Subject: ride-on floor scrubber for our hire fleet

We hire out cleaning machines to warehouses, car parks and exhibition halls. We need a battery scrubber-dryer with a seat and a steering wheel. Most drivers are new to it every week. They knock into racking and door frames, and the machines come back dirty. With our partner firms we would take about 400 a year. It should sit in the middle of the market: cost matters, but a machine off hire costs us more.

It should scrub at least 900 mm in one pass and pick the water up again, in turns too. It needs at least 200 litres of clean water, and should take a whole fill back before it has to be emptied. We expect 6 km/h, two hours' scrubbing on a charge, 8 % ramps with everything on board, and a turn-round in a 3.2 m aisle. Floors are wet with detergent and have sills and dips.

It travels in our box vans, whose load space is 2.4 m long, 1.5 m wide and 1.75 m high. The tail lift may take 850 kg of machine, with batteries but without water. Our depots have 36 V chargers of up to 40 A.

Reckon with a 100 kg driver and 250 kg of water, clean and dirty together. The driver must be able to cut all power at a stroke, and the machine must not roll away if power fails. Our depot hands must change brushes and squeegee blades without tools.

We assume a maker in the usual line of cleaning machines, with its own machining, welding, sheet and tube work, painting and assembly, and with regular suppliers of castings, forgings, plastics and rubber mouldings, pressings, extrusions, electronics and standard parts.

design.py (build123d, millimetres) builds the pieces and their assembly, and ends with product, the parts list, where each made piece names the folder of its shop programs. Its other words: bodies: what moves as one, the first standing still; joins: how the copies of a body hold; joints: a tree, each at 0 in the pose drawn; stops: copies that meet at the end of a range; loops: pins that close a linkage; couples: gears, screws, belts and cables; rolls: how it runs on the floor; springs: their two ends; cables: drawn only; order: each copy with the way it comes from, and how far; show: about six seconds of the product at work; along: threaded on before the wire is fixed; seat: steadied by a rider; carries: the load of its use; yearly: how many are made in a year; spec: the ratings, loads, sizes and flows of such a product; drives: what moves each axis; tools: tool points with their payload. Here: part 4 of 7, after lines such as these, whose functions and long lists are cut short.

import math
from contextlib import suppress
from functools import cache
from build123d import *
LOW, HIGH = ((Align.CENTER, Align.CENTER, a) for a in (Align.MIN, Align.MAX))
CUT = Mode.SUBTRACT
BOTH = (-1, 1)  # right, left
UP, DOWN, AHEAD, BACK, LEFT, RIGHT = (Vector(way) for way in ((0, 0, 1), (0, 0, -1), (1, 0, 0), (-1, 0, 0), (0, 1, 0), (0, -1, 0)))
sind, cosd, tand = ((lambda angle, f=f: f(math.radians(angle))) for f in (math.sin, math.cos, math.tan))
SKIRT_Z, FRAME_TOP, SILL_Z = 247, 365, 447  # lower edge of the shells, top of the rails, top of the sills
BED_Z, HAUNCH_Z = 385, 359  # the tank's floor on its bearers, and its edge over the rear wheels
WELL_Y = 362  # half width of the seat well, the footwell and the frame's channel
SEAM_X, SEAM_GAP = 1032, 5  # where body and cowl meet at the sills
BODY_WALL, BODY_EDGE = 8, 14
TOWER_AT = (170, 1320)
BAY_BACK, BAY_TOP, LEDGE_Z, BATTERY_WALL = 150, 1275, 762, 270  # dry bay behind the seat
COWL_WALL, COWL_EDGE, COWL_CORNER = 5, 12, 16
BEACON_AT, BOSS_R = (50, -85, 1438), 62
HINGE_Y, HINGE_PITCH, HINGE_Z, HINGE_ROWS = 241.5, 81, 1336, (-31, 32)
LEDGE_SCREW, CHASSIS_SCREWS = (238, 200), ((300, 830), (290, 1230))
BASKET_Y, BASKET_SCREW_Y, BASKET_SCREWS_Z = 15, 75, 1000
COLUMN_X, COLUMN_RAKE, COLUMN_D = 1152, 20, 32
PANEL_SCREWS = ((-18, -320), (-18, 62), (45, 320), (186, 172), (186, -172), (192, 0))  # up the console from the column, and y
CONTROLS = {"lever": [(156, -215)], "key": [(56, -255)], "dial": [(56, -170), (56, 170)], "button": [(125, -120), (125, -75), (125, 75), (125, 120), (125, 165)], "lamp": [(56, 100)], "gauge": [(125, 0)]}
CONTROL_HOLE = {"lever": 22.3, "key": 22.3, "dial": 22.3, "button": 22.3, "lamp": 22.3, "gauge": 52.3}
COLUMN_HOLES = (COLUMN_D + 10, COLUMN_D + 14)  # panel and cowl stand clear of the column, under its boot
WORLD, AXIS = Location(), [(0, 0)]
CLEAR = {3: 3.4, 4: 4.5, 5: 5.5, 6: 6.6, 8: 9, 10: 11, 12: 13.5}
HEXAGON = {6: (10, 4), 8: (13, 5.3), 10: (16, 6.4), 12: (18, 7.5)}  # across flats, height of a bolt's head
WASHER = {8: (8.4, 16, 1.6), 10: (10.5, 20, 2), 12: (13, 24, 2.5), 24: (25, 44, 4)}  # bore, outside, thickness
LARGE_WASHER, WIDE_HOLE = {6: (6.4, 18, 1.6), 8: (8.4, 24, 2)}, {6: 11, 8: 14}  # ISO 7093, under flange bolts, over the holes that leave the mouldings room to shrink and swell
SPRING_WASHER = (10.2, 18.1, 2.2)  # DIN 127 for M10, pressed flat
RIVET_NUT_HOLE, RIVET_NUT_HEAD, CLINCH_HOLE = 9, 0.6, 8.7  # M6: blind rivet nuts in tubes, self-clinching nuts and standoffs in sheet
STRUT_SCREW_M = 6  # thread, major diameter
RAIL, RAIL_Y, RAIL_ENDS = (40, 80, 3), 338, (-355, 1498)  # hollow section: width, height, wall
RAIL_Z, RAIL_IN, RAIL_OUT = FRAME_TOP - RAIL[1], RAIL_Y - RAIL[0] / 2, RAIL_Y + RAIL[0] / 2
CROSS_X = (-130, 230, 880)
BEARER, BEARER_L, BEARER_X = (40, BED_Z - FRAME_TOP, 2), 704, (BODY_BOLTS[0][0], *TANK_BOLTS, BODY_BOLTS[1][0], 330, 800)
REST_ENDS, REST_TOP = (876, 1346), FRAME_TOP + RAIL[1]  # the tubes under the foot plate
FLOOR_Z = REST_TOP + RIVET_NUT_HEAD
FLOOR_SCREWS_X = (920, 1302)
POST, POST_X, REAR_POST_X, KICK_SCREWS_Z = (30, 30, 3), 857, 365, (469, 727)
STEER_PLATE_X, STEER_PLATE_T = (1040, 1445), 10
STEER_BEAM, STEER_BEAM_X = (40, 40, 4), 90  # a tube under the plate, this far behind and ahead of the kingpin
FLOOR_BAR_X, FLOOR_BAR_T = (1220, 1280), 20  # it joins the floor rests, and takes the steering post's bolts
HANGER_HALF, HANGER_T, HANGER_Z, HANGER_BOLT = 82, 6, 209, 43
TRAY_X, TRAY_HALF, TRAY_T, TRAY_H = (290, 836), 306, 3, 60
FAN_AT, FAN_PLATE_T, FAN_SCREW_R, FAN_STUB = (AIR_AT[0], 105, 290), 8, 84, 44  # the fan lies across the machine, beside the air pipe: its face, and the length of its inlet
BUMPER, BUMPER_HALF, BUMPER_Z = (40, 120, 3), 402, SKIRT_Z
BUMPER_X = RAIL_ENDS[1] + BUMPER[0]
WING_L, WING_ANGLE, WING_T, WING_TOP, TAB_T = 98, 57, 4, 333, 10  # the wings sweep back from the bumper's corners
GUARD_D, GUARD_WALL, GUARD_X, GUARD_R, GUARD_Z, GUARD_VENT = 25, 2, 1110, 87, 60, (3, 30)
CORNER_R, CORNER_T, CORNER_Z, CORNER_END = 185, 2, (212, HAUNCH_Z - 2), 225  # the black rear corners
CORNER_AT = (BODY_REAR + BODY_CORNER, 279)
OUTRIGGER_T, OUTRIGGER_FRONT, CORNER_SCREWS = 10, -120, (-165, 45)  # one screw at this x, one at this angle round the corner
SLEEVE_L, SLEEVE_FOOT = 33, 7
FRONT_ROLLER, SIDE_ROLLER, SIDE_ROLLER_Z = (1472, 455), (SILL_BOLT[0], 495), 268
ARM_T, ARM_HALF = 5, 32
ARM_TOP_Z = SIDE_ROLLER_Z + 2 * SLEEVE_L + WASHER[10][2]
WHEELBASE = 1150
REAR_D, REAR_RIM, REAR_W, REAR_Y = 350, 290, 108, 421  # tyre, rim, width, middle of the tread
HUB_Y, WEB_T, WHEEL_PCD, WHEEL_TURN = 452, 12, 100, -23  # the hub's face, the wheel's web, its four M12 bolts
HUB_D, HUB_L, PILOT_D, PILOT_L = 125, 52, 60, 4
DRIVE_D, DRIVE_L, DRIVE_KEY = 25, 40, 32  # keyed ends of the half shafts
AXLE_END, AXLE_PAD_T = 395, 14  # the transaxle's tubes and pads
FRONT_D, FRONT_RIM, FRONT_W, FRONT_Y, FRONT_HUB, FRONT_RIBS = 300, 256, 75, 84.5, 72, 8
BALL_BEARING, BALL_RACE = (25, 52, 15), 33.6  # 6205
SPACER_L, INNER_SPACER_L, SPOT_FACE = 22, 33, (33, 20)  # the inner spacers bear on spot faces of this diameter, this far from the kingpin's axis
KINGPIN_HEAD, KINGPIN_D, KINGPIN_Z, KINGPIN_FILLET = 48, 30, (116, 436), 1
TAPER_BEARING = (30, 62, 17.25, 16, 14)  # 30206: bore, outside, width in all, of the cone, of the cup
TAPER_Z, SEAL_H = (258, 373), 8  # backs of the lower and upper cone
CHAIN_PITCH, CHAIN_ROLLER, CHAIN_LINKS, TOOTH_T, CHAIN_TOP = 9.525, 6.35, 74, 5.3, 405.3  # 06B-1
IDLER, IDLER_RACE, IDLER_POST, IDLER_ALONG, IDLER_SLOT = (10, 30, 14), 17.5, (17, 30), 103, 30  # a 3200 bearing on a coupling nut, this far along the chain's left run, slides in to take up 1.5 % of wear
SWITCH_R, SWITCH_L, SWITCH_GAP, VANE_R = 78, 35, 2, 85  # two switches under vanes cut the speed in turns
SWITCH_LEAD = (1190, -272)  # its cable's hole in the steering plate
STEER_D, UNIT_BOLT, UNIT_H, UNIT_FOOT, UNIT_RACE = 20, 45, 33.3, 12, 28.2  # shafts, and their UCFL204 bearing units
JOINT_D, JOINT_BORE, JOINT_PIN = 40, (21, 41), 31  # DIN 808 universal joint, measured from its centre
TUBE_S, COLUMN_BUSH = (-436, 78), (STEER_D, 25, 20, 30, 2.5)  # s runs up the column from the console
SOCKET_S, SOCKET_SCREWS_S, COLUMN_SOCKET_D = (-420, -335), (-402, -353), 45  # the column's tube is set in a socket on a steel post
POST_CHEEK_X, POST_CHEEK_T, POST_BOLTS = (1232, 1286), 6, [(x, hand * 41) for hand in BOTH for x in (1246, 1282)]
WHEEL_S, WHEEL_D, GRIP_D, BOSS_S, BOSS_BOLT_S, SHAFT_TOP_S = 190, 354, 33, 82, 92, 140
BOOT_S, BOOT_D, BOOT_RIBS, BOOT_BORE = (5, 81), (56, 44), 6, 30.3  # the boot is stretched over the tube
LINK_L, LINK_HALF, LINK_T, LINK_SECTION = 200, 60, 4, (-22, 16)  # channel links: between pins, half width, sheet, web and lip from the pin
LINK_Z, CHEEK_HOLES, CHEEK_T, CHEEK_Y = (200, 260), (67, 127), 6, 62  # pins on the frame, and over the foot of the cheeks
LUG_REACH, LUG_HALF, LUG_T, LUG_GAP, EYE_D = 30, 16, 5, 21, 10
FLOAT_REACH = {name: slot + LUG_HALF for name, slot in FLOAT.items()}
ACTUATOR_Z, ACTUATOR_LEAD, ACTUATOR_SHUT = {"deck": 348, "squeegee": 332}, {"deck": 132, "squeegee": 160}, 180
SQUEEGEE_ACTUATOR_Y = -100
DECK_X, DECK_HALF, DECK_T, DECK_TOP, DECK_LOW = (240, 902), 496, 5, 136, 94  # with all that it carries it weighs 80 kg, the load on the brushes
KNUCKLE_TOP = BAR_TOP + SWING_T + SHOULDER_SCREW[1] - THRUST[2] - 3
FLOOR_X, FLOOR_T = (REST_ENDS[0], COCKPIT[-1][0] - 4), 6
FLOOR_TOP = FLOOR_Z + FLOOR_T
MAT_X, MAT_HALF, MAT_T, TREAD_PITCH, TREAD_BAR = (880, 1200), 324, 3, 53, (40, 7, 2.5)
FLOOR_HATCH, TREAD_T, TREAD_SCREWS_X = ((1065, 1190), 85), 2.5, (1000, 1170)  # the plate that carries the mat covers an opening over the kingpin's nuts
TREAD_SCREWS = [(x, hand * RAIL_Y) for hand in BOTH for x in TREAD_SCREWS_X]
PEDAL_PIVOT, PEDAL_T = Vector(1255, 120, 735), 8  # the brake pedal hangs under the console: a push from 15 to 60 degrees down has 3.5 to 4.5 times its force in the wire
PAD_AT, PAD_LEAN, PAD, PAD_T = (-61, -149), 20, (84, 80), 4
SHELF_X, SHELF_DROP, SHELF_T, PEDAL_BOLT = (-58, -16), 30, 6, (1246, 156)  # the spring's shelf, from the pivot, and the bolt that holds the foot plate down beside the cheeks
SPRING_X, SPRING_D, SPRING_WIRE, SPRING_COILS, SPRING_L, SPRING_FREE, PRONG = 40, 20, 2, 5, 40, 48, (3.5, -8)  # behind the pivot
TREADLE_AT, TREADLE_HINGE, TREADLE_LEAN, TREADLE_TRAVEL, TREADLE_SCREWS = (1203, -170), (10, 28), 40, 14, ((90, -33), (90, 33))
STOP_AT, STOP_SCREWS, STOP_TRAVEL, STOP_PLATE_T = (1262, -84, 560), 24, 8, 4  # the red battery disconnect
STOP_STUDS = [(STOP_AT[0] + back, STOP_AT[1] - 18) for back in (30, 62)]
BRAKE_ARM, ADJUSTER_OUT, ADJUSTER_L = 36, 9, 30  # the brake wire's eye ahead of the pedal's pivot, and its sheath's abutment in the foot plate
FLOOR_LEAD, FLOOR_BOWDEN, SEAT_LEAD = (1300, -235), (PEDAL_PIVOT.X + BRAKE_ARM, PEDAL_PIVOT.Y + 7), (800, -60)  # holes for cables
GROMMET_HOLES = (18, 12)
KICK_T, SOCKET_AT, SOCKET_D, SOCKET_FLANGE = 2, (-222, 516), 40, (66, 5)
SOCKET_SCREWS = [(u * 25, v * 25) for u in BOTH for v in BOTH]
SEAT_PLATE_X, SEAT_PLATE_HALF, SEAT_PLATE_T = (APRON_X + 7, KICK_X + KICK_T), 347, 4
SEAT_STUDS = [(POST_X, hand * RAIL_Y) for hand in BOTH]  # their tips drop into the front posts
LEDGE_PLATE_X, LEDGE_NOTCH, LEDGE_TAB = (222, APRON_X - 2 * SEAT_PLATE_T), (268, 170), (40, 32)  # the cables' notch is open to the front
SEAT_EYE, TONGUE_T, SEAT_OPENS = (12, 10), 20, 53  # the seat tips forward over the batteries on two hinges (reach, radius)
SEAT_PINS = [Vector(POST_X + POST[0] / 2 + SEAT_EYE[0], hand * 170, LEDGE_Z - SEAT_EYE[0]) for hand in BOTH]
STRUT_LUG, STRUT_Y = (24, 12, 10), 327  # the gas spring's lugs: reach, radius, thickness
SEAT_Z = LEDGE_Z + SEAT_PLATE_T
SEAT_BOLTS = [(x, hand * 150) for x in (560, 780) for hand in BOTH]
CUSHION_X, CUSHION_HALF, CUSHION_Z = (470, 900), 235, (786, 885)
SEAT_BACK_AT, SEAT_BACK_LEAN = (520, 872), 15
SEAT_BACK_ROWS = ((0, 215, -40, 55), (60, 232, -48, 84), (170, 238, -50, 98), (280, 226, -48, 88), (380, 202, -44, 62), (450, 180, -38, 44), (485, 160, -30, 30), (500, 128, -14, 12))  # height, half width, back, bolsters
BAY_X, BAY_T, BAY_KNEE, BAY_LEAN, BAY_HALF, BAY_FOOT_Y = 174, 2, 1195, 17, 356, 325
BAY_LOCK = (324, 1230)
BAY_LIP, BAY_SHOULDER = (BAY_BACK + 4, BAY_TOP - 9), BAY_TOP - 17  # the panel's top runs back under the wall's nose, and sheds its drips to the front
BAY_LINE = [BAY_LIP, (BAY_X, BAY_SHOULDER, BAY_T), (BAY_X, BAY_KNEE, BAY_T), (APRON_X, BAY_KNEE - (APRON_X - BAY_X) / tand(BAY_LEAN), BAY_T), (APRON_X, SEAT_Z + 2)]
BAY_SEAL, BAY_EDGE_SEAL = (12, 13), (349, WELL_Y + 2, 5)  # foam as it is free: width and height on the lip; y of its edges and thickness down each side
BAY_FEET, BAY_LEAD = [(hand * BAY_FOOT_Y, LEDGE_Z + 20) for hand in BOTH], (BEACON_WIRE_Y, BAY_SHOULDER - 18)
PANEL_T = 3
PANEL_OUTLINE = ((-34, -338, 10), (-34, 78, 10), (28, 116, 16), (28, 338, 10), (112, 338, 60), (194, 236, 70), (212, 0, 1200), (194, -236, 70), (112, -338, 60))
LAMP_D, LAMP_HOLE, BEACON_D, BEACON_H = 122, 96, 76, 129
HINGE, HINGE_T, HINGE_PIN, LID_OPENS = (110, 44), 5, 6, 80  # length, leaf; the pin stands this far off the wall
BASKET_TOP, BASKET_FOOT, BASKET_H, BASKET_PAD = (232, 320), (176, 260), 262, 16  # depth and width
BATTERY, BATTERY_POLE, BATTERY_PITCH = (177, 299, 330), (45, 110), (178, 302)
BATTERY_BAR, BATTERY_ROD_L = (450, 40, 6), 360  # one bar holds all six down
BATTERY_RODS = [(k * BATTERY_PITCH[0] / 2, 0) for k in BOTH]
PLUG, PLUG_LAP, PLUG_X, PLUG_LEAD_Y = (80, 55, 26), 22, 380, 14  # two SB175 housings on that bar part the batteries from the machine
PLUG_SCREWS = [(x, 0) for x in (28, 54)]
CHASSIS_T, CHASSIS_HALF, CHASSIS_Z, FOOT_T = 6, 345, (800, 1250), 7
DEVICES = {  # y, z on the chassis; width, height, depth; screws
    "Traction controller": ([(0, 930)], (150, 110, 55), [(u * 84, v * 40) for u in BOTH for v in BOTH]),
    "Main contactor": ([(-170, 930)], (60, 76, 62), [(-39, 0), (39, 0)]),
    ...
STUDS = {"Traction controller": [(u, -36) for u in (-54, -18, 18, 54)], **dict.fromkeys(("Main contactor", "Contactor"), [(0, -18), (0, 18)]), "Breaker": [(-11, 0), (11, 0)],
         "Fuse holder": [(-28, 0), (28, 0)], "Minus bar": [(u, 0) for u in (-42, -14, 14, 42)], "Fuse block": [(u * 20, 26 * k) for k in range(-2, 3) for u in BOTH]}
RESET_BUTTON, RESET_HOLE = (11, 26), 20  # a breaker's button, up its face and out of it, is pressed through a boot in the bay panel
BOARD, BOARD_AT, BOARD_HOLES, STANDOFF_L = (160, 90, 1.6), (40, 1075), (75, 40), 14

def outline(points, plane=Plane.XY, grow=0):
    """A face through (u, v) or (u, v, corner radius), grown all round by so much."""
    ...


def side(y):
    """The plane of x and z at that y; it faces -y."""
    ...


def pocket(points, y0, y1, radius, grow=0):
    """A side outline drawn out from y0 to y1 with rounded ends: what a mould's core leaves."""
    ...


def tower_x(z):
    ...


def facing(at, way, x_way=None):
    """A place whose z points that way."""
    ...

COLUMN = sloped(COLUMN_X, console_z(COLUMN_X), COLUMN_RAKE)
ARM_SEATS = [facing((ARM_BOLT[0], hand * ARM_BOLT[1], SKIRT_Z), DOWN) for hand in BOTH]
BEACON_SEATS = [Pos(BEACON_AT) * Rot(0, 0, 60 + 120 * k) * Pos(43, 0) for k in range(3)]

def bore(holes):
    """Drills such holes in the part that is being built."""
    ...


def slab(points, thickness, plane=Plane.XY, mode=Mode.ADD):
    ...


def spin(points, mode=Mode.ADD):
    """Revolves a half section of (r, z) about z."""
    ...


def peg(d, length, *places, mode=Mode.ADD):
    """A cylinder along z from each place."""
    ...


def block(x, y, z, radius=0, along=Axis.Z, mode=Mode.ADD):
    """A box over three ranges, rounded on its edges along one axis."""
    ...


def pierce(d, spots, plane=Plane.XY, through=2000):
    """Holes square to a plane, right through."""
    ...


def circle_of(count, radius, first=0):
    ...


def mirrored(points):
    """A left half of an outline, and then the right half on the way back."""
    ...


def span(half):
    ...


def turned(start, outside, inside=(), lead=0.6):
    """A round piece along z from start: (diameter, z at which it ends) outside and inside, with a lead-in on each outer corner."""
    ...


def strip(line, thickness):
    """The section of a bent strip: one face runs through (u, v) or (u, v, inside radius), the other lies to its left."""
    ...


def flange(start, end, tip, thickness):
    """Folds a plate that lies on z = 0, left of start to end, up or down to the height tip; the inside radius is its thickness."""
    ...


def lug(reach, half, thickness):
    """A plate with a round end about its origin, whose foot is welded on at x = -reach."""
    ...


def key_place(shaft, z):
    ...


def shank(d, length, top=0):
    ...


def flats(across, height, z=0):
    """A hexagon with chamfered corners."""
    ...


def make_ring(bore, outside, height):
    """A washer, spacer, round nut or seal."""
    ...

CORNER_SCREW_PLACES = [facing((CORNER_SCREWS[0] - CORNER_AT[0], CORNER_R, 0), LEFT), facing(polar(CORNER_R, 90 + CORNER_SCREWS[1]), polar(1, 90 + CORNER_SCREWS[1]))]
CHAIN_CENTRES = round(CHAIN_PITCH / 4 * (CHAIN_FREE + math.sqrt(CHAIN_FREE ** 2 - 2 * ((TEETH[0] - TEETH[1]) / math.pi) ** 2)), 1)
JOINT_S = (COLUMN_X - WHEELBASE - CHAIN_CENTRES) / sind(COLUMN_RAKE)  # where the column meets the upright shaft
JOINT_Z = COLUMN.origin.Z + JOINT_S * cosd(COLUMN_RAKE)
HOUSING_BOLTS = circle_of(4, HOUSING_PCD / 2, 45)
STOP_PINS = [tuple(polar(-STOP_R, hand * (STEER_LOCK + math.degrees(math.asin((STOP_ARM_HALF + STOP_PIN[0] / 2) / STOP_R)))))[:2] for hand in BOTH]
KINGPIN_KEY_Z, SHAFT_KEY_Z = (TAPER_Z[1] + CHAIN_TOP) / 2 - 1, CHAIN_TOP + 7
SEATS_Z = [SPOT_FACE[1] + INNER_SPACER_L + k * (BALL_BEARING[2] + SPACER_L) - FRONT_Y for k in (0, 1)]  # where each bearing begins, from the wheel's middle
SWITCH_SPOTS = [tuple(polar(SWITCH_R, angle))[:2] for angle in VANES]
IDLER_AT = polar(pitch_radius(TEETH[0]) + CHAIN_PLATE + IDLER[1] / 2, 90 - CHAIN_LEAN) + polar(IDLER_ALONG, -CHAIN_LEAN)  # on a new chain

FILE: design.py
# ---------------------------------------------------------------- foot well
def make_foot_plate():
    with BuildPart() as plate:
        block(FLOOR_X, span(RAIL_OUT), (0, FLOOR_T), 12)
        pierce(CLEAR[6], [(x, hand * RAIL_Y) for x in FLOOR_SCREWS_X for hand in BOTH])
        pierce(STEER_D + 16, [(WHEELBASE + CHAIN_CENTRES, 0)])
        pierce(CLEAR[10], [(WHEELBASE + CHAIN_CENTRES, hand * UNIT_BOLT) for hand in BOTH] + POST_BOLTS + [PEDAL_BOLT])
        block(FLOOR_HATCH[0], span(FLOOR_HATCH[1]), (0, FLOOR_T), 15, mode=CUT)
        pierce(8, [FLOOR_BOWDEN])
        pierce(6, [(TREADLE_AT[0] + u, TREADLE_AT[1] + v) for u, v in TREADLE_SCREWS] + TREAD_SCREWS)
        pierce(GROMMET_HOLES[0], STOP_STUDS)
        pierce(GROMMET_HOLES[1], [FLOOR_LEAD])
    return plate.part


def make_grommet(hole, panel):
    r = hole / 2
    with BuildPart() as grommet:
        spin([(r - 2, 2), (r + 2, 2, 0.8), (r + 2, 0), (r, 0), (r, -panel), (r + 0.8, -panel), (r - 0.6, -panel - 3), (r - 2, -panel - 3)])
    return grommet.part


def make_tread_plate():
    (rear, front), ear, edge = MAT_X, TREAD_SCREWS_X[0] - 20, RAIL_Y + 12
    with BuildPart() as plate:
        slab(mirrored([(front, edge, 10), (ear, edge, 10), (ear, MAT_HALF, 4), (rear, MAT_HALF, 10)]), TREAD_T)
        pierce(CLEAR[6], TREAD_SCREWS)
    return plate.part


def make_tread_mat():
    length, width, height = TREAD_BAR
    bar = Solid.make_loft([outline([(-length / 2 + inset, -1), (0, inset - width / 2), (length / 2 - inset, -1), (length / 2 - inset, 1), (0, width / 2 - inset), (inset - length / 2, 1)], Plane.XY.offset(z)).outer_wire() for inset, z in ((0, MAT_T), (0.8, MAT_T + height))], True)
    rows, columns = int((MAT_X[1] - MAT_X[0]) / TREAD_PITCH), int(2 * MAT_HALF / TREAD_PITCH)
    with BuildPart() as mat:
        block(span((MAT_X[1] - MAT_X[0]) / 2), span(MAT_HALF), (0, MAT_T), 10)
        add([Pos((i - (rows - 1) / 2) * TREAD_PITCH, (j - (columns - 1) / 2) * TREAD_PITCH) * Rot(0, 0, 90 * ((i + j) % 2)) * Pos(0, 14 * k) * bar for i in range(rows) for j in range(columns) for k in (-1, 0, 1)])
    return mat.part


PAD_PLACE = facing((PAD_AT[0], 0, PAD_AT[1]), (-cosd(PAD_LEAN), 0, sind(PAD_LEAN)), LEFT)
PRONG_TIP = Vector(SPRING_X + PRONG[0] - 2, PRONG[1] + 2)  # centre of the corner that meets the spring's bolt
PEDAL_TRAVEL = math.degrees(math.asin((SHELF_DROP - HEXAGON[8][1] - 2) / PRONG_TIP.length) + math.atan2(PRONG_TIP.Y, PRONG_TIP.X))


def make_pedal_lever():
    """Its origin is the pivot. The leg rests against the shelf; the toe presses the spring, and its prong is the stop."""
    toe, (half, tip), leg, eye = SPRING_L - SHELF_DROP, PRONG, -SHELF_X[1], BRAKE_ARM + 10
    pad = lambda up, out: (PAD_AT[0] + up * sind(PAD_LEAN) + out * cosd(PAD_LEAN), PAD_AT[1] + up * cosd(PAD_LEAN) - out * sind(PAD_LEAN))
    knee = lambda up, x: pad(up, (x - pad(up, 0)[0]) / cosd(PAD_LEAN))
    with BuildPart() as lever:
        slab([pad(-13, 0), (*knee(-13, leg), 24), (leg, -10, 6), (eye, -10, 10), (eye, 10, 10), (leg, 12, 6), (8, toe + 18, 12), (-SPRING_X - 13, toe + 14, 5), (-SPRING_X - 13, toe), (-SPRING_X - half, toe), (-SPRING_X - half, tip, 2),
              (half - SPRING_X, tip, 2), (half - SPRING_X, toe), (-leg, toe, 5), (*knee(13, -leg), 10), pad(13, 0)], PEDAL_T, side(PEDAL_T / 2))
        pierce(EYE_D, AXIS, side(0))
        pierce(8, [(BRAKE_ARM, 0)], side(0))  # takes the brake wire's nipple
    return lever.part


def make_pedal_cheek():
    """Its origin is the pedal's pivot; x runs back and y up. It stands clear of the pad's swing, and its foot arches over the wire's adjuster."""
    floor, shelf, wire = FLOOR_TOP - PEDAL_PIVOT.Z, -SHELF_DROP - SHELF_T - 2, -BRAKE_ARM
    arch = [(wire + 18, floor), (wire + 18, floor + 42, 14), (wire - 18, floor + 42, 14), (wire - 18, floor)]
    with BuildPart() as plate:
        slab([(30, floor), *arch, (-82, floor), (-70, -115, 60), (-20, 20, 20), (20, 20, 20), (60, -16, 8), (60, shelf, 4), (11, shelf, 10), (-20, -95, 40), (-20, floor + 70, 30), (30, floor + 26, 10)], LUG_T)
        pierce(EYE_D, AXIS)
    return plate.part


def make_spring_shelf():
    """Its origin is on the spring's axis; it is welded between the cheeks."""
    with BuildPart() as shelf:
        block([x + SPRING_X for x in SHELF_X], span(LUG_GAP / 2), (0, SHELF_T))
        pierce(CLEAR[8], AXIS)
    return shelf.part


def make_brake_adjuster():
    with BuildPart() as screw:
        flats(10, 5)
        shank(8, ADJUSTER_L)
        pierce(3, AXIS)
        peg(5.2, 8, Pos(0, 0, -ADJUSTER_L), mode=CUT)
    return screw.part


def make_pedal_pad():
    with BuildPart() as pad:
        block(span(PAD[0] / 2), span(PAD[1] / 2), (0, PAD_T), 10)
    return pad.part


def make_pedal_rubber():
    with BuildPart() as rubber:
        block(span(PAD[0] / 2), span(PAD[1] / 2), (0, 12), 10)
        for k in range(-2, 3):
            block(span(PAD[0]), (13 * k - 2, 13 * k + 2), (9, 12), mode=CUT)
    return rubber.part


def make_pedal_spring():
    with BuildPart() as spring:
        add(make_ring(SPRING_D - 2 * SPRING_WIRE, SPRING_D, SPRING_L))
    return spring.part


def make_accelerator():
    """The unit's base, with its sensor and return spring inside."""
    x, z = TREADLE_HINGE
    lowest = TREADLE_LEAN - TREADLE_TRAVEL
    with BuildPart() as base:
        block((0, 130), span(41), (0, 4), 6)
        slab([(0, 4), (125, 4), (125, 50), (100, z + (100 - x) * tand(lowest) - 5 / cosd(lowest)), (40, 22), (x + 12, z + 8, 8), (0, z + 8, 8)], 44, side(22))
        peg(8, 64, facing((x, -32, z), LEFT))
        pierce(CLEAR[6], TREADLE_SCREWS)
    return base.part


def make_treadle():
    """Its origin is its hinge; x runs up it."""
    with BuildPart() as treadle:
        block((-8, 165), span(34), (14, 22), 12)
        for y in (-22.3, 26.3):
            slab([(-12, -10, 9), (14, -10, 9), (120, 14), (-12, 14)], 4, side(y))
        block((18, 150), span(23), (10, 14))
        pierce(8.1, AXIS, side(0))
        for k in range(6):
            block((14 + 24 * k, 20 + 24 * k), span(28), (20, 22), mode=CUT)
    return treadle.part


STOP_SCREW_SPOTS = [(0, k * STOP_SCREWS) for k in BOTH]


def make_disconnect_plate():
    """It stands on the foot plate; its origin is on the knob's axis."""
    with BuildPart() as plate:
        slab([(-32, FLOOR_TOP - STOP_AT[2]), (32, FLOOR_TOP - STOP_AT[2]), (32, 36, 8), (-32, 36, 8)], STOP_PLATE_T)
        pierce(18, AXIS)
        pierce(CLEAR[5], STOP_SCREW_SPOTS)
    return plate.part


def make_disconnect():
    with BuildPart() as switch:
        block(span(28), span(33), (-78, 0), 5)
        peg(8, 14, *(facing((STOP_AT[1] - y, -33, STOP_AT[0] - x), RIGHT) for x, y in STOP_STUDS))
        peg(12.1, 20 + STOP_TRAVEL, Pos(0, 0, -20 - STOP_TRAVEL), mode=CUT)
        peg(5, 10, *(Pos(u, v, -10) for u, v in STOP_SCREW_SPOTS), mode=CUT)
    return switch.part


def make_disconnect_knob():
    with BuildPart() as knob:
        spin([(0, -20), (6, -20), (6, 16), (13, 16), (13, 32), (25, 34, 1.5), (25, 46, 6), (0, 49)])
    return knob.part


def make_kick_panel():
    """x is the machine's y, and y its height."""
    with BuildPart() as panel:
        block(span(RAIL_OUT - 1), (FLOOR_TOP + 1, LEDGE_Z - 1), (0, KICK_T), 4)
        pierce(CLEAR[6], [(hand * RAIL_Y, z) for hand in BOTH for z in KICK_SCREWS_Z])
        pierce(SOCKET_D + 0.4, [SOCKET_AT])
        pierce(4, [(SOCKET_AT[0] + u, SOCKET_AT[1] + v) for u, v in SOCKET_SCREWS])
        for pin in SEAT_PINS:
            block((pin.Y - 19, pin.Y + 19), (pin.Z - 20, LEDGE_Z + 10), (0, KICK_T), 4, mode=CUT)
    return panel.part


def make_charge_socket():
    with BuildPart() as socket:
        turned(-24, [(SOCKET_D, 0), (52, 20)], lead=1.5)
        block(span(SOCKET_FLANGE[0] / 2), span(SOCKET_FLANGE[0] / 2), (0, SOCKET_FLANGE[1]), 8)
        pierce(CLEAR[4], SOCKET_SCREWS)
        block(span(12), (20, 36), (4, 18), 4, Axis.X)  # the cover's hinge
    return socket.part


# ---------------------------------------------------------------- seat and electrics bay
def make_seat_plate():
    half, ends = SEAT_PLATE_HALF, (REAR_POST_X + POST[0] / 2 + 6, POST_X - POST[0] / 2 - 6)
    with BuildPart() as plate:
        block(SEAT_PLATE_X, span(half), (0, SEAT_PLATE_T), 4)
        flange((ends[0], -half), (ends[1], -half), -28, SEAT_PLATE_T)
        flange((ends[1], half), (ends[0], half), -28, SEAT_PLATE_T)
        for pin in SEAT_PINS:
            block((POST_X, pin.X + SEAT_EYE[1]), (pin.Y - TONGUE_T / 2, pin.Y + TONGUE_T / 2), (0, SEAT_PLATE_T), 3)
        pierce(CLEAR[8], SEAT_BOLTS)
        pierce(24, [SEAT_LEAD])
        pierce(6, SEAT_STUDS)
    return plate.part


def make_hinge_eye():
    with BuildPart() as eye:
        lug(*SEAT_EYE, LUG_T)
        pierce(EYE_D, AXIS)
    return eye.part


def make_hinge_tongue():
    """Its origin is the pin, and y is up; its heel meets the seat beam when the seat is open."""
    reach, r = SEAT_EYE
    heel = [tuple(Vector(-reach, -drop).rotate(Axis.Z, SEAT_OPENS))[:2] for drop in (0, reach)]
    with BuildPart() as tongue:
        slab([(r, reach), (-r, reach), (-r, -4, 6), *heel, (r, -8, 6)], TONGUE_T)
        pierce(EYE_D, AXIS)
    return tongue.part


def make_strut_lug():
    with BuildPart() as plate:
        lug(*STRUT_LUG)
        pierce(STRUT_SCREW_M, AXIS)
    return plate.part


def make_ledge_plate():
    """Two tabs take the bay panel's lower screws."""
    (rear, front), (notch, half), (width, height) = LEDGE_PLATE_X, LEDGE_NOTCH, LEDGE_TAB
    with BuildPart() as plate:
        slab(mirrored([(notch, half, 12), (front, half), (front, SEAT_PLATE_HALF), (rear, SEAT_PLATE_HALF, 4)]), SEAT_PLATE_T)
        for y, _ in BAY_FEET:
            flange((front, y - width / 2), (front, y + width / 2), height, SEAT_PLATE_T)
        pierce(WIDE_HOLE[6], [(LEDGE_SCREW[0], hand * LEDGE_SCREW[1]) for hand in BOTH])
        pierce(CLINCH_HOLE, [(y, z - LEDGE_Z) for y, z in BAY_FEET], Plane.YZ)
    return plate.part


def make_edge_guard():
    """It lines the cables' notch in the ledge plate."""
    (rear, half), front = LEDGE_NOTCH, LEDGE_PLATE_X[1]
    with BuildPart() as guard:
        for grow, z, mode in ((1.5, (-1.5, 0), Mode.ADD), (0, (0, SEAT_PLATE_T), Mode.ADD), (1.5, (SEAT_PLATE_T, SEAT_PLATE_T + 1.5), Mode.ADD), (-1.5, span(10), CUT)):
            slab(mirrored([(front, half + grow), (rear - grow, half + grow, 12 + grow)]), z[1] - z[0], Plane.XY.offset(z[0]), mode)
    return guard.part


SEAT_BACK = Pos(SEAT_BACK_AT[0], 0, SEAT_BACK_AT[1]) * Rot(0, -SEAT_BACK_LEAN, 0)


@cache
def make_seat_back():
    """It stands on z = 0 and faces +x."""
    def section(z, half, back, bolster):
        middle = 0.28 * bolster
        left = [(middle, 0), (middle, 0.36 * half), (middle + 0.25 * (bolster - middle), 0.6 * half), (bolster, 0.86 * half), (0.55 * bolster, half), (0.45 * back, 0.97 * half), (back, 0.72 * half), (back, 0.3 * half)]
        points = [(x, y, z) for x, y in mirrored(left)]
        return Wire([Edge.make_spline(points, periodic=True, parameters=list(range(len(points) + 1)))])
    with BuildPart() as back:
        add(Solid.make_loft([section(*row) for row in SEAT_BACK_ROWS]))
        for z, front in (((24, 205), 42), ((210, 256), 44), ((261, 474), 36)):  # the stitched middle panels
            block((front - 44, front), span(116), z, 14, None)
    return back.part


def make_seat_cushion():
    (rear, front), (low, high) = CUSHION_X, CUSHION_Z
    with BuildPart() as cushion:
        slab(mirrored([(front, CUSHION_HALF, 90), (rear, CUSHION_HALF - 14, 40)]), high - low, Plane.XY.offset(low))
        fillet(cushion.edges().group_by(Axis.Z)[-1], 34)
        fillet(cushion.edges().group_by(Axis.Z)[0], 10)
        for hand in BOTH:  # seams
            block((rear, front), (hand * 116, hand * 120), (high - 4, high), mode=CUT)
        add(SEAT_BACK * make_seat_back(), mode=CUT)
    return cushion.part


def make_seat_frame():
    """The pan with the seat switch, and the two arms that carry the back."""
    y = CUSHION_HALF + 4
    with BuildPart() as frame:
        block((CUSHION_X[0] + 10, CUSHION_X[1] - 50), span(190), (SEAT_Z, CUSHION_Z[0]), 20)
        block((CUSHION_X[0] + 40, CUSHION_X[0] + 100), span(y + 10), (SEAT_Z, CUSHION_Z[0]))
        for at in (-y, y + 10):
            slab([(CUSHION_X[0] + 40, SEAT_Z), (CUSHION_X[0] + 100, SEAT_Z), (CUSHION_X[0] + 84, 880, 80), (496, 1118, 14), (460, 1110, 14), (CUSHION_X[0] + 40, 880, 80)], 10, side(at))
        peg(16, 8, Pos(*SEAT_LEAD, SEAT_Z - 8))  # the switch's socket
        peg(8, 16, *(Pos(x, y, SEAT_Z) for x, y in SEAT_BOLTS), mode=CUT)
    return frame.part


RESET_PLACES = [facing((BAY_X + (BAY_KNEE - z) * tand(BAY_LEAN) + BAY_T / cosd(BAY_LEAN), y, z), (cosd(BAY_LEAN), 0, sind(BAY_LEAN))) for y, low in DEVICES["Breaker"][0] for z in [low + RESET_BUTTON[0]]]


def make_bay_panel():
    lock_y, lock_z = BAY_LOCK
    with BuildPart() as panel:
        slab(strip(BAY_LINE, BAY_T), 2 * BAY_HALF, side(BAY_HALF))
        pierce(CLEAR[6], [(hand * lock_y, lock_z) for hand in BOTH] + BAY_FEET, Plane.YZ)
        pierce(GROMMET_HOLES[1], [BAY_LEAD], Plane.YZ)
        bore([(place, RESET_HOLE, 2 * BAY_T) for place in RESET_PLACES])
    return panel.part


def make_bay_seal():
    """Stuck on the panel's outer face, along the lip and down both sides; drawn as the well's nose and walls squeeze it, by a third on the lip."""
    (width, height), (inner, outer, thickness) = BAY_SEAL, BAY_EDGE_SEAL
    lip = (Vector(BAY_X, BAY_SHOULDER) - Vector(BAY_LIP)).normalized()
    bead = [tuple(Vector(BAY_LIP) + lip * along + UP.cross(lip) * (BAY_T + up))[:2] for along, up in ((0, 0), (width, 0), (width, height), (0, height))]
    well = [(BAY_BACK, BED_Z, 12), (BAY_BACK, BAY_TOP, 12), (tower_x(BAY_TOP), BAY_TOP, BODY_EDGE), (*TOWER_AT, 12), (SEAM_X, TOWER_AT[1], 12), (SEAM_X, BED_Z, 12)]
    with BuildPart() as seal:
        for y in (-inner, outer):
            slab(strip(BAY_LINE, BAY_T + thickness), outer - inner, side(y))
        slab(strip(BAY_LINE, BAY_T), 2 * outer, side(outer), CUT)
        slab(bead, 2 * BAY_HALF, side(BAY_HALF))
        add(pocket(well, -WELL_Y, WELL_Y, 8, 0.3), mode=Mode.INTERSECT)
    return seal.part


def make_reset_boot():
    r = RESET_HOLE / 2
    with BuildPart() as boot:
        spin([(0, 2.5), (r + 2, 2.5, 1.2), (r + 2, 0), (r, 0), (r, -BAY_T), (r + 0.8, -BAY_T), (r - 0.6, -BAY_T - 3), (r - 2, -BAY_T - 3), (r - 2, 1), (0, 1)])
    return boot.part


def plug_housing(way):
    """The machine's half (-1) or the batteries' (1); their noses lie one on the other."""
    (length, width, height), lap = PLUG, PLUG_LAP / 2
    block((way * lap, way * (length - lap)), span(width / 2), (0, height), 4, Axis.X)
    block(span(lap), span(width / 2 - 4), (height / 2, height / 2 * (1 - way)))
    peg(12, 6, *(facing((way * (length - lap - 6), hand * PLUG_LEAD_Y, height / 2), AHEAD * way) for hand in BOTH), mode=CUT)


def make_battery_plug():
    with BuildPart() as plug:
        plug_housing(-1)
    return plug.part


def make_battery_socket():
    with BuildPart() as socket:
        plug_housing(1)
        pierce(CLEAR[6], PLUG_SCREWS)
        peg(12, 2, *(Pos(x, y, PLUG[2] - 2) for x, y in PLUG_SCREWS), mode=CUT)
    return socket.part


def make_battery():
    (x, y, z), pole = BATTERY, BATTERY_POLE
    with BuildPart() as battery:
        block(span(x / 2 - 2), span(y / 2 - 2), (0, z - 30), 6)
        block(span(x / 2), span(y / 2), (z - 30, z), 8)
        peg(30, 14, *(Pos(0, 80 * k, z) for k in (-1, 0, 1)))
        for k in BOTH:
            peg(18, 8, Pos(k * pole[0], k * pole[1], z))
            peg(8, 22, Pos(k * pole[0], k * pole[1], z))
    return battery.part


def make_battery_bar():
    length, width, thickness = BATTERY_BAR
    with BuildPart() as bar:
        block(span(length / 2), span(width / 2), (0, thickness), 8)
        pierce(CLEAR[8], BATTERY_RODS)
        pierce(6, [(PLUG_X - sum(TRAY_X) / 2 + x, y) for x, y in PLUG_SCREWS])
    return bar.part


BOARD_SPOTS = [(u * BOARD_HOLES[0], v * BOARD_HOLES[1]) for u in (-1, 0, 1) for v in BOTH]


def make_chassis():
    """x is the machine's y, and y its height; it is the controller's heat sink."""
    with BuildPart() as chassis:
        block(span(CHASSIS_HALF), CHASSIS_Z, (0, CHASSIS_T), 8)
        pierce(WIDE_HOLE[6], [(hand * y, z) for y, z in CHASSIS_SCREWS for hand in BOTH])
        pierce(5, [(y + u, z + v) for spots, _, screws in DEVICES.values() for y, z in spots for u, v in screws])
        pierce(CLINCH_HOLE, [(hand * BAY_LOCK[0], BAY_LOCK[1]) for hand in BOTH])
        pierce(4.2, [(BOARD_AT[0] + u, BOARD_AT[1] + v) for u, v in BOARD_SPOTS])
    return chassis.part


def device(name, plug=None):
    """A bought unit on its foot, with terminal studs on its face and a socket in its top."""
    _, (width, height, depth), screws = DEVICES[name]
    with BuildPart() as unit:
        block(span(width / 2), span(height / 2), (0, depth), 4)
        block(span(screws[-1][0] + 7), span(min(height / 2, screws[-1][1] + 11)), (0, FOOT_T), 3)
        for u, v in STUDS.get(name, ()):
            peg(14, 4, Pos(u, v, depth))
            peg(8, 14, Pos(u, v, depth))
        if plug:
            block(span(plug / 2), (height / 2, height / 2 + 8), (10, 24))
            block(span(plug / 2 - 1.5), (height / 2, height / 2 + 8), (11.5, 22.5), mode=CUT)
        pierce(CLEAR[5], screws)
    return unit.part


def make_traction_controller():
    return device("Traction controller", 60)


def make_main_contactor():
    return device("Main contactor", 16)


def make_breaker():
    up, length = RESET_BUTTON
    with BuildPart() as breaker:
        add(device("Breaker"))
        peg(8, length, Pos(0, up, DEVICES["Breaker"][1][2]))
    return breaker.part


def make_contactor():
    return device("Contactor", 16)


def make_fuse_holder():
    return device("Fuse holder")


def make_fuse_block():
    return device("Fuse block")


def make_minus_bar():
    return device("Minus bar")


def make_converter():
    return device("Converter", 24)


def make_relay_board():
    with BuildPart() as board:
        block(span(BOARD[0] / 2), span(BOARD[1] / 2), (0, BOARD[2]))
        pierce(3.2, BOARD_SPOTS)
    return board.part


# ---------------------------------------------------------------- console and fittings
def make_control_panel():
    with BuildPart() as panel:
        slab(PANEL_OUTLINE, PANEL_T)
        pierce(COLUMN_HOLES[0], AXIS)
        pierce(CLEAR[6], PANEL_SCREWS)
        for kind, spots in CONTROLS.items():
            pierce(CONTROL_HOLE[kind], spots)
    return panel.part


def control(kind, head):
    """A threaded panel unit: the half section of its head stands on z = 0."""
    thread = round(CONTROL_HOLE[kind]) / 2
    spin([(0, -38), (thread - 2, -38), (thread - 2, -16), (thread, -16), (thread, 0), *head])


def make_direction_lever():
    with BuildPart() as lever:
        control("lever", [(22, 0), (22, 6), *(point for k in range(4) for point in ((19 - 3.5 * k, 9 + 8 * k), (12 - 2.2 * k, 13 + 8 * k))), (4, 48), (9, 56, 8), (9, 76, 7), (0, 76)])
    return lever.part


def make_key_switch():
    with BuildPart() as switch:
        control("key", [(15, 0), (14, 7, 2), (0, 7)])
        slab([(-4, 7), (4, 7), (11, 12, 3), (11, 25, 5), (-11, 25, 5), (-11, 12, 3)], 5, side(2.5))
    return switch.part


def make_dial():
    with BuildPart() as dial:
        control("dial", [(17, 0), (17, 4), (13, 5), (12, 20, 3), (0, 20)])
        block((0, 16), span(1.5), (4, 21))
    return dial.part


def make_push_button():
    with BuildPart() as button:
        control("button", [(14.5, 0), (14, 6, 1.5), (11, 6), (11, 8, 1), (0, 8.5)])
    return button.part


def make_full_lamp():
    with BuildPart() as lamp:
        control("lamp", [(14.5, 0), (14, 4, 1.5), (11, 4), (10, 11, 4), (0, 12)])
    return lamp.part


def make_sounder():
    with BuildPart() as sounder:
        control("button", [(20, 0), (20, 18, 3), (4, 18), (4, 10), (0, 10)])
    return sounder.part


def make_battery_gauge():
    with BuildPart() as gauge:
        control("gauge", [(30, 0), (29, 5, 2), (24, 5), (24, 3), (0, 3)])
    return gauge.part


def make_lamp():
    """It snaps into its pod, whose face is z = 0."""
    r = LAMP_HOLE / 2
    with BuildPart() as lamp:
        spin([(0, -34), (r - 12, -34), (r - 1, -11), (r + 0.5, -COWL_WALL - 1), (r + 0.5, -COWL_WALL), (r - 0.1, -COWL_WALL), (r - 0.1, 0), (LAMP_D / 2, 0), (LAMP_D / 2, 11, 6),
              (LAMP_D / 2 - 8, 11), (LAMP_D / 2 - 8, 10), (LAMP_D / 2 - 7.4, 10), (LAMP_D / 2 - 7.4, 9), (0, 9)])
        for u, v in (*AXIS, *circle_of(6, 21), *circle_of(12, 41, 15)):  # a reflector round each diode
            with Locations((u, v, 1)):
                Cone(3, 9.5, 8, align=LOW, mode=CUT)
    return lamp.part


def make_lamp_lens():
    r = LAMP_D / 2 - 8
    with BuildPart() as lens:
        spin([(r - 2, 9), (r + 0.6, 9), (r + 0.6, 10), (r, 10), (r, 14), (0.55 * r, 24, 110), (0, 24), (0, 22), (0.55 * r - 0.4, 22, 108), (r - 2, 12.6)])
    return lens.part


def make_beacon():
    r = BEACON_D / 2
    with BuildPart() as base:
        spin([(0, 0), (r + 11, 0), (r + 11, 3, 1.5), (r, 3), (r, 46), (r - 3, 46), (r - 3, 50), (r - 2.4, 50), (r - 3.4, 53), (r - 5, 53), (r - 5, 42), (14, 42), (14, 104, 8), (0, 104)])
        pierce(CLEAR[4], [tuple(seat.position - Vector(BEACON_AT))[:2] for seat in BEACON_SEATS])
    return base.part


def make_beacon_lens():
    """It snaps over a bead on the base."""
    r = BEACON_D / 2
    with BuildPart() as lens:
        spin([(r - 3, 46), (r, 46), (r - 4, BEACON_H, 6), (0, BEACON_H), (0, BEACON_H - 2), (r - 6, BEACON_H - 2, 4), (r - 2.2, 50), (r - 3, 50)])
        slant = Vector(-4, 0, BEACON_H - 46)
        peg(5, slant.length - 14, *(Rot(0, 0, 15 * k) * facing((r + 1.6, 0, 53), slant) for k in range(24)), mode=CUT)  # flutes
    return lens.part


def hinge_leaf(row):
    """The leaf on the body (0) or the lid (1); x runs down the wall."""
    length, width = HINGE
    way, knuckle = 1 - 2 * row, length / 4
    barrel = lambda d, y0, y1, mode=Mode.ADD: peg(d, y1 - y0, facing((0, y0, HINGE_PIN), LEFT), mode=mode)
    with BuildPart() as leaf:
        block((way * (HINGE_PIN + 0.5), way * width), span(length / 2), (0, HINGE_T), 4)
        for y0, y1 in [(0.2 - knuckle, knuckle - 0.2)] if row else [(-length / 2 + 4, -knuckle), (knuckle, length / 2 - 4)]:
            barrel(2 * HINGE_PIN - 0.6, y0, y1)
            block((0, way * 12), (y0, y1), (0.3, HINGE_T))
            if not row:  # the stop
                with Locations(Pos(0, (y0 + y1) / 2, HINGE_PIN) * Rot(0, LID_OPENS, 0) * Pos(-6.5, 0, HINGE_T - HINGE_PIN)):
                    Box(13, y1 - y0, 5, align=LOW)
        barrel(5.1, -length / 2, length / 2, CUT) if row else barrel(5, -knuckle, knuckle)
        pierce(CLEAR[6], [(-HINGE_ROWS[row], k * HINGE_PITCH / 2) for k in BOTH])
    return leaf.part


def make_body_leaf():
    return hinge_leaf(0)


def make_lid_leaf():
    return hinge_leaf(1)


def make_basket():
    """Its origin is between its screws; y runs down the wall and z out of it."""
    top = -64
    def rim(size, y, inset):
        depth, width = size
        return outline([(-width / 2 + inset, BASKET_PAD + inset, 36 - inset), (width / 2 - inset, BASKET_PAD + inset, 36 - inset), (width / 2 - inset, BASKET_PAD + depth - inset, 50 - inset), (-width / 2 + inset, BASKET_PAD + depth - inset, 50 - inset)], side(y))
    levels = [top + 30 + 17.5 * k for k in range(13)]
    with BuildPart() as basket:
        loft([rim(BASKET_TOP, top, 0), rim(BASKET_FOOT, top + BASKET_H, 0)], ruled=True)
        extrude(rim(BASKET_TOP, top + 12, -4), 12)
        loft([rim(BASKET_TOP, top, 3), rim(BASKET_FOOT, top + BASKET_H - 3, 3)], ruled=True, mode=CUT)
        with Locations(*((0, y, z + 20 * (k % 2)) for k, y in enumerate(levels) for z in range(56, int(BASKET_TOP[0] - 38 - 4 * k), 40))):
            Box(2 * BASKET_TOP[1], 9, 30, mode=CUT)
        with Locations(*((x + 20 * (k % 2), y, BASKET_TOP[0]) for k, y in enumerate(levels) for x in range(-80, 81 - 40 * (k % 2), 40))):
            Box(30, 9, BASKET_TOP[0], mode=CUT)
        block(span(BASKET_SCREW_Y + 20), span(14), (0, BASKET_PAD + 3))
        peg(CLEAR[6], 30, *(Pos(k * BASKET_SCREW_Y, 0) for k in BOTH), mode=CUT)
    return basket.part


# ---------------------------------------------------------------- where the copies stand; right before left
def mounted(place, spots, z=0, way=1):
    """Places at (u, v) and that height in a place's own frame, with their z along (1) or against (-1) its z."""
    return [place * Pos(u, v, z) * Rot(0 if way > 0 else 180, 0, 0) for u, v in spots]


def lifted(places, by):
    """The same places, further out along their own z."""
    return [place * Pos(0, 0, by) for place in places]


def flipped(places, by=0):
    """The same places, that far along their own z and turned over."""
    return [place * Pos(0, 0, by) * Rot(180, 0, 0) for place in places]


AT = {}

RAIL_MID = FRAME_TOP - RAIL[1] / 2
AT["Rail"] = [Pos(sum(RAIL_ENDS) / 2, hand * RAIL_Y, RAIL_MID) for hand in BOTH]
AT["Cross member"] = [Pos(x, 0, RAIL_MID) for x in CROSS_X]
AT["Bearer"] = [Pos(x, 0, (FRAME_TOP + BED_Z) / 2) for x in BEARER_X]
AT["Floor rest"] = [Pos(sum(REST_ENDS) / 2, hand * RAIL_Y, (FRAME_TOP + REST_TOP) / 2) for hand in BOTH]
AT["Seat post"] = [Pos(x, hand * RAIL_Y, (FRAME_TOP + LEDGE_Z) / 2) for hand in BOTH for x in (REAR_POST_X, POST_X)]
AT["Seat beam"] = [Pos(POST_X, 0, LEDGE_Z - POST[1] / 2)]
AT["Steering plate"] = [Pos(WHEELBASE, 0, FRAME_TOP - STEER_PLATE_T)]
AT["Steering beam"] = [Pos(WHEELBASE + k * STEER_BEAM_X, 0, FRAME_TOP - STEER_PLATE_T - STEER_BEAM[1] / 2) for k in BOTH]
AT["Floor bar"] = [Pos(0, 0, FLOOR_Z - FLOOR_BAR_T)]
AT["Arm bracket"] = [Pos(seat.position) * Rot(0, 0, 90 - 90 * hand) for seat, hand in zip(ARM_SEATS, BOTH)]
AT["Axle hanger"] = [Pos(0, hand * RAIL_Y, HANGER_Z) for hand in BOTH]
AT["Axle web"] = [facing((0, hand * RAIL_IN, HANGER_Z), RIGHT * hand, AHEAD * hand) for hand in BOTH]
AT["Battery tray"] = [Pos(sum(TRAY_X) / 2, 0, BED_Z)]
AT["Fan plate"] = [facing(FAN_AT, RIGHT, AHEAD)]
AT["Bumper"] = [Pos(BUMPER_X - BUMPER[0] / 2, 0, BUMPER_Z + BUMPER[1] / 2)]
AT["Bumper cap"] = [AT["Bumper"][0] * facing((0, hand * (BUMPER_HALF - BUMPER[2]), 0), LEFT * hand, AHEAD) for hand in BOTH]
AT["Bumper wing"] = [facing((BUMPER_X, hand * BUMPER_HALF, BUMPER_Z), way.cross(UP), way) * Pos(WING_T * tand(WING_ANGLE), 0, WING_T * min(-hand, 0)) for hand in BOTH for way in [Vector(-sind(WING_ANGLE), hand * cosd(WING_ANGLE))]]
AT["Roller tab"] = [Pos(FRONT_ROLLER[0], hand * FRONT_ROLLER[1], WING_TOP + TAB_T * (hand < 0)) * Rot(180 * (hand < 0), 0, 0) for hand in BOTH]
AT["Guard"] = [Pos(GUARD_X, hand * RAIL_Y, RAIL_Z) for hand in BOTH]

AT["Outrigger"] = [Pos(CORNER_AT[0], hand * CORNER_AT[1], CORNER_Z[1] - OUTRIGGER_T * (hand > 0)) * Rot(180 * (hand < 0), 0, 0) for hand in BOTH]
AT["Corner cover right"], AT["Corner cover left"] = ([Pos(CORNER_AT[0], hand * CORNER_AT[1], CORNER_Z[0])] for hand in BOTH)
AT["Corner screw"] = [plate * Pos(0, 0, OUTRIGGER_T / 2) * place for plate in AT["Outrigger"] for place in CORNER_SCREW_PLACES]
AT["Roller web"] = [facing((SIDE_ROLLER[0], hand * RAIL_OUT, ARM_TOP_Z), LEFT * hand, BACK * hand) for hand in BOTH]
AT["Roller arm"] = [facing((SIDE_ROLLER[0], hand * SIDE_ROLLER[1], z), UP, RIGHT * hand) for hand in BOTH for z in (SIDE_ROLLER_Z - ARM_T, ARM_TOP_Z)]
FRONT_ROLLERS = [Pos(FRONT_ROLLER[0], hand * FRONT_ROLLER[1], WING_TOP + TAB_T) for hand in BOTH]
SIDE_ROLLERS = [Pos(SIDE_ROLLER[0], hand * SIDE_ROLLER[1], SIDE_ROLLER_Z) for hand in BOTH]
AT["Front roller bolt"] = lifted(FRONT_ROLLERS, SLEEVE_L + WASHER[10][2])
AT["Side roller bolt"] = lifted(SIDE_ROLLERS, ARM_TOP_Z + ARM_T - SIDE_ROLLER_Z)
AT["Side roller nut"] = flipped(SIDE_ROLLERS, -ARM_T)

AXLE_Z = REAR_D / 2
AXLE_ENDS = [Pos(0, 0, AXLE_Z) * Rot(0, -WHEEL_TURN, 0) * facing((0, 0, 0), LEFT * hand, AHEAD) * Rot(0, 0, 45) for hand in BOTH]
AT["Transaxle"] = [Pos(0, 0, AXLE_Z)]
AT["Axle bolt"] = mounted(WORLD, [(k * HANGER_BOLT, hand * RAIL_Y) for hand in BOTH for k in BOTH], HANGER_Z - AXLE_PAD_T, -1)
AT["Axle nut"] = flipped(AT["Axle bolt"], -AXLE_PAD_T - HANGER_T)
AT["Half shaft"] = AT["Wheel hub"] = lifted(AXLE_ENDS, HUB_Y - HUB_L)
AT["Hub key"] = [shaft * key_place(DRIVE_D, DRIVE_L / 2) for shaft in AT["Half shaft"]]
AT["Hub washer"] = lifted(AT["Wheel hub"], DRIVE_L + 1)
AT["Hub lock washer"] = lifted(AT["Hub washer"], 3)
AT["Hub bolt"] = lifted(AT["Hub lock washer"], SPRING_WASHER[2])
AT["Rear wheel"], AT["Rear tyre"] = lifted(AXLE_ENDS, HUB_Y), lifted(AXLE_ENDS, REAR_Y)
AT["Wheel washer"] = [place for wheel in AT["Rear wheel"] for place in mounted(wheel, circle_of(4, WHEEL_PCD / 2), WEB_T)]
AT["Wheel bolt"] = lifted(AT["Wheel washer"], WASHER[12][2])

PIVOT, STEER_AXIS = Pos(WHEELBASE, 0), Pos(WHEELBASE + CHAIN_CENTRES, 0)
FRONT_ENDS = [facing((WHEELBASE, 0, FRONT_D / 2), LEFT * hand, AHEAD) for hand in BOTH]
AT["Kingpin"] = AT["Kingpin housing"] = [PIVOT]
AT["Housing bolt"] = mounted(PIVOT, HOUSING_BOLTS, FRAME_TOP)
AT["Taper cup"] = AT["Taper cone"] = mounted(PIVOT, AXIS, TAPER_Z[0] + TAPER_BEARING[2], -1) + mounted(PIVOT, AXIS, TAPER_Z[1] - TAPER_BEARING[2])
AT["Kingpin seal"] = mounted(PIVOT, AXIS, TAPER_Z[0] - SEAL_H - 1)
AT["Kingpin key"] = [PIVOT * key_place(KINGPIN_D, KINGPIN_KEY_Z)]
AT["Stop arm"] = mounted(PIVOT, AXIS, TAPER_Z[1])
AT["Stop pin"] = mounted(PIVOT, STOP_PINS, FRAME_TOP - STEER_PLATE_T)
AT["Turn switch"] = mounted(PIVOT, SWITCH_SPOTS, TAPER_Z[1] - SWITCH_GAP)
AT["Switch nut"] = mounted(PIVOT, SWITCH_SPOTS, FRAME_TOP) + mounted(PIVOT, SWITCH_SPOTS, FRAME_TOP - STEER_PLATE_T, -1)
AT["Switch grommet"] = mounted(WORLD, [SWITCH_LEAD], FRAME_TOP)
AT["Large sprocket"] = AT["Kingpin washer"] = mounted(PIVOT, AXIS, CHAIN_TOP)
AT["Kingpin nut"] = [PIVOT * Pos(0, 0, CHAIN_TOP + WASHER[24][2] + 12 * k) for k in (0, 1)]
AT["Chain"] = mounted(PIVOT, AXIS, CHAIN_TOP - TOOTH_T / 2)
IDLER_FOOT = [PIVOT * Pos(IDLER_AT) * Pos(0, 0, FRAME_TOP)]
AT["Idler washer"] = IDLER_FOOT + flipped(IDLER_FOOT, -STEER_PLATE_T)
AT["Idler post"] = lifted(IDLER_FOOT, WASHER[10][2])
AT["Idler"] = AT["Idler race"] = lifted(AT["Idler post"], IDLER_POST[1])
AT["Idler bolt"] = lifted(AT["Idler"], IDLER[2]) + lifted(AT["Idler washer"][1:], WASHER[10][2])
AT["Front axle"] = FRONT_ENDS[1:]
AT["Axle pin"] = [facing((WHEELBASE - 22.5, 0, FRONT_D / 2), AHEAD)]
AT["Front wheel"] = AT["Front tyre"] = lifted(FRONT_ENDS, FRONT_Y)
AT["Wheel bearing"] = AT["Wheel bearing race"] = [wheel * Pos(0, 0, z) for wheel in AT["Front wheel"] for z in SEATS_Z]
AT["Inner spacer"], AT["Axle spacer"] = lifted(FRONT_ENDS, SPOT_FACE[1]), lifted(AT["Front wheel"], SEATS_Z[1] - SPACER_L)
AT["Axle circlip"] = lifted(AT["Front wheel"], SEATS_Z[1] + BALL_BEARING[2] + 0.05)
AT["Hub cap"] = lifted(AT["Front wheel"], FRONT_W / 2 - 3)
AT["Bearing unit"] = AT["Bearing unit ring"] = [STEER_AXIS * Pos(0, 0, z) * Rot(0, 0, 90) for z in (FRAME_TOP, FLOOR_Z + FLOOR_T)]
AT["Unit bolt"], AT["Upper unit bolt"] = (mounted(unit, [(k * UNIT_BOLT, 0) for k in BOTH], UNIT_FOOT) for unit in AT["Bearing unit"])
AT["Unit nut"] = flipped(AT["Upper unit bolt"], -UNIT_FOOT - FLOOR_T)
AT["Steering shaft"] = [STEER_AXIS]
AT["Shaft key"] = [STEER_AXIS * key_place(STEER_D, SHAFT_KEY_Z)]
AT["Small sprocket"] = mounted(STEER_AXIS, AXIS, CHAIN_TOP)
AT["Set screw"] = [place * facing((0, STEER_D / 2 + 6, z), LEFT) for place, z in (*((unit, UNIT_H - 4.5) for unit in AT["Bearing unit"]), (AT["Small sprocket"][0], 10))]
COLUMN_AXIS = COLUMN.location
AT["Joint yoke"] = [STEER_AXIS * Pos(0, 0, JOINT_Z), COLUMN_AXIS * Pos(0, 0, JOINT_S) * Rot(180, 0, 0) * Rot(0, 0, 90)]
AT["Joint cross"] = AT["Joint yoke"][:1]
AT["Joint pin"] = [yoke * facing((0, -18, -JOINT_PIN), LEFT) for yoke in AT["Joint yoke"]]
AT["Column shaft"] = AT["Column tube"] = AT["Column socket"] = AT["Steering wheel"] = [COLUMN_AXIS]
AT["Socket screw"] = [COLUMN_AXIS * facing((-COLUMN_D / 2 - 6, 0, s), BACK) for s in SOCKET_SCREWS_S]
AT["Post cheek"] = [side(y).location for y in (-COLUMN_SOCKET_D / 2, COLUMN_SOCKET_D / 2 + POST_CHEEK_T)]
AT["Post bolt"] = mounted(WORLD, [*POST_BOLTS, PEDAL_BOLT], FLOOR_TOP)
AT["Column bush"] = mounted(COLUMN_AXIS, AXIS, TUBE_S[0], -1) + mounted(COLUMN_AXIS, AXIS, TUBE_S[1])
AT["Column boot"] = mounted(COLUMN_AXIS, AXIS, BOOT_S[0])
AT["Boss screw"] = [COLUMN_AXIS * facing((0, -28, BOSS_BOLT_S), RIGHT)]


def lift(frame_x, foot_z):
    """The pins of a parallelogram: lower and upper on the frame, lower and upper on what it lifts."""
    rise = foot_z + CHEEK_HOLES[0] - LINK_Z[0]
    fixed = [Vector(frame_x, 0, z) for z in LINK_Z]
    return fixed + [pin + Vector(-math.sqrt(LINK_L ** 2 - rise ** 2), 0, rise) for pin in fixed]


def actuator(name, cross_x, way, y, foot_z):
    """The eyes of an actuator that leaves a cross member to the front (1) or rear (-1)."""
    x = cross_x + way * (RAIL[0] / 2 + LUG_REACH)
    return Vector(x, y, ACTUATOR_Z[name]), Vector(x + way * ACTUATOR_LEAD[name], y, foot_z + FLOAT_REACH[name])


LIFTS = {"deck": lift(CROSS_X[2], DECK_TOP), "squeegee": lift(CROSS_X[0], KNUCKLE_TOP)}
EYES = {"deck": actuator("deck", CROSS_X[1], 1, 0, DECK_TOP), "squeegee": actuator("squeegee", CROSS_X[0], -1, SQUEEGEE_ACTUATOR_Y, KNUCKLE_TOP)}
FORKS = {"Lug": [(EYES["deck"][0], AHEAD), (EYES["squeegee"][0], BACK)], "Pedal cheek": [(PEDAL_PIVOT, BACK)], "Slotted lug": [(EYES["deck"][1], UP)], "Knuckle lug": [(EYES["squeegee"][1], UP)],
         "Hinge eye": [(pin, AHEAD) for pin in SEAT_PINS]}
for name, forks in FORKS.items():
    AT[name] = [facing(eye + LEFT * y, LEFT, away) for eye, away in forks for y in (-LUG_GAP / 2 - LUG_T, LUG_GAP / 2)]
AT["Clevis pin"] = [facing(eye + RIGHT * (LUG_GAP / 2 + LUG_T), RIGHT) for forks in FORKS.values() for eye, _ in forks]
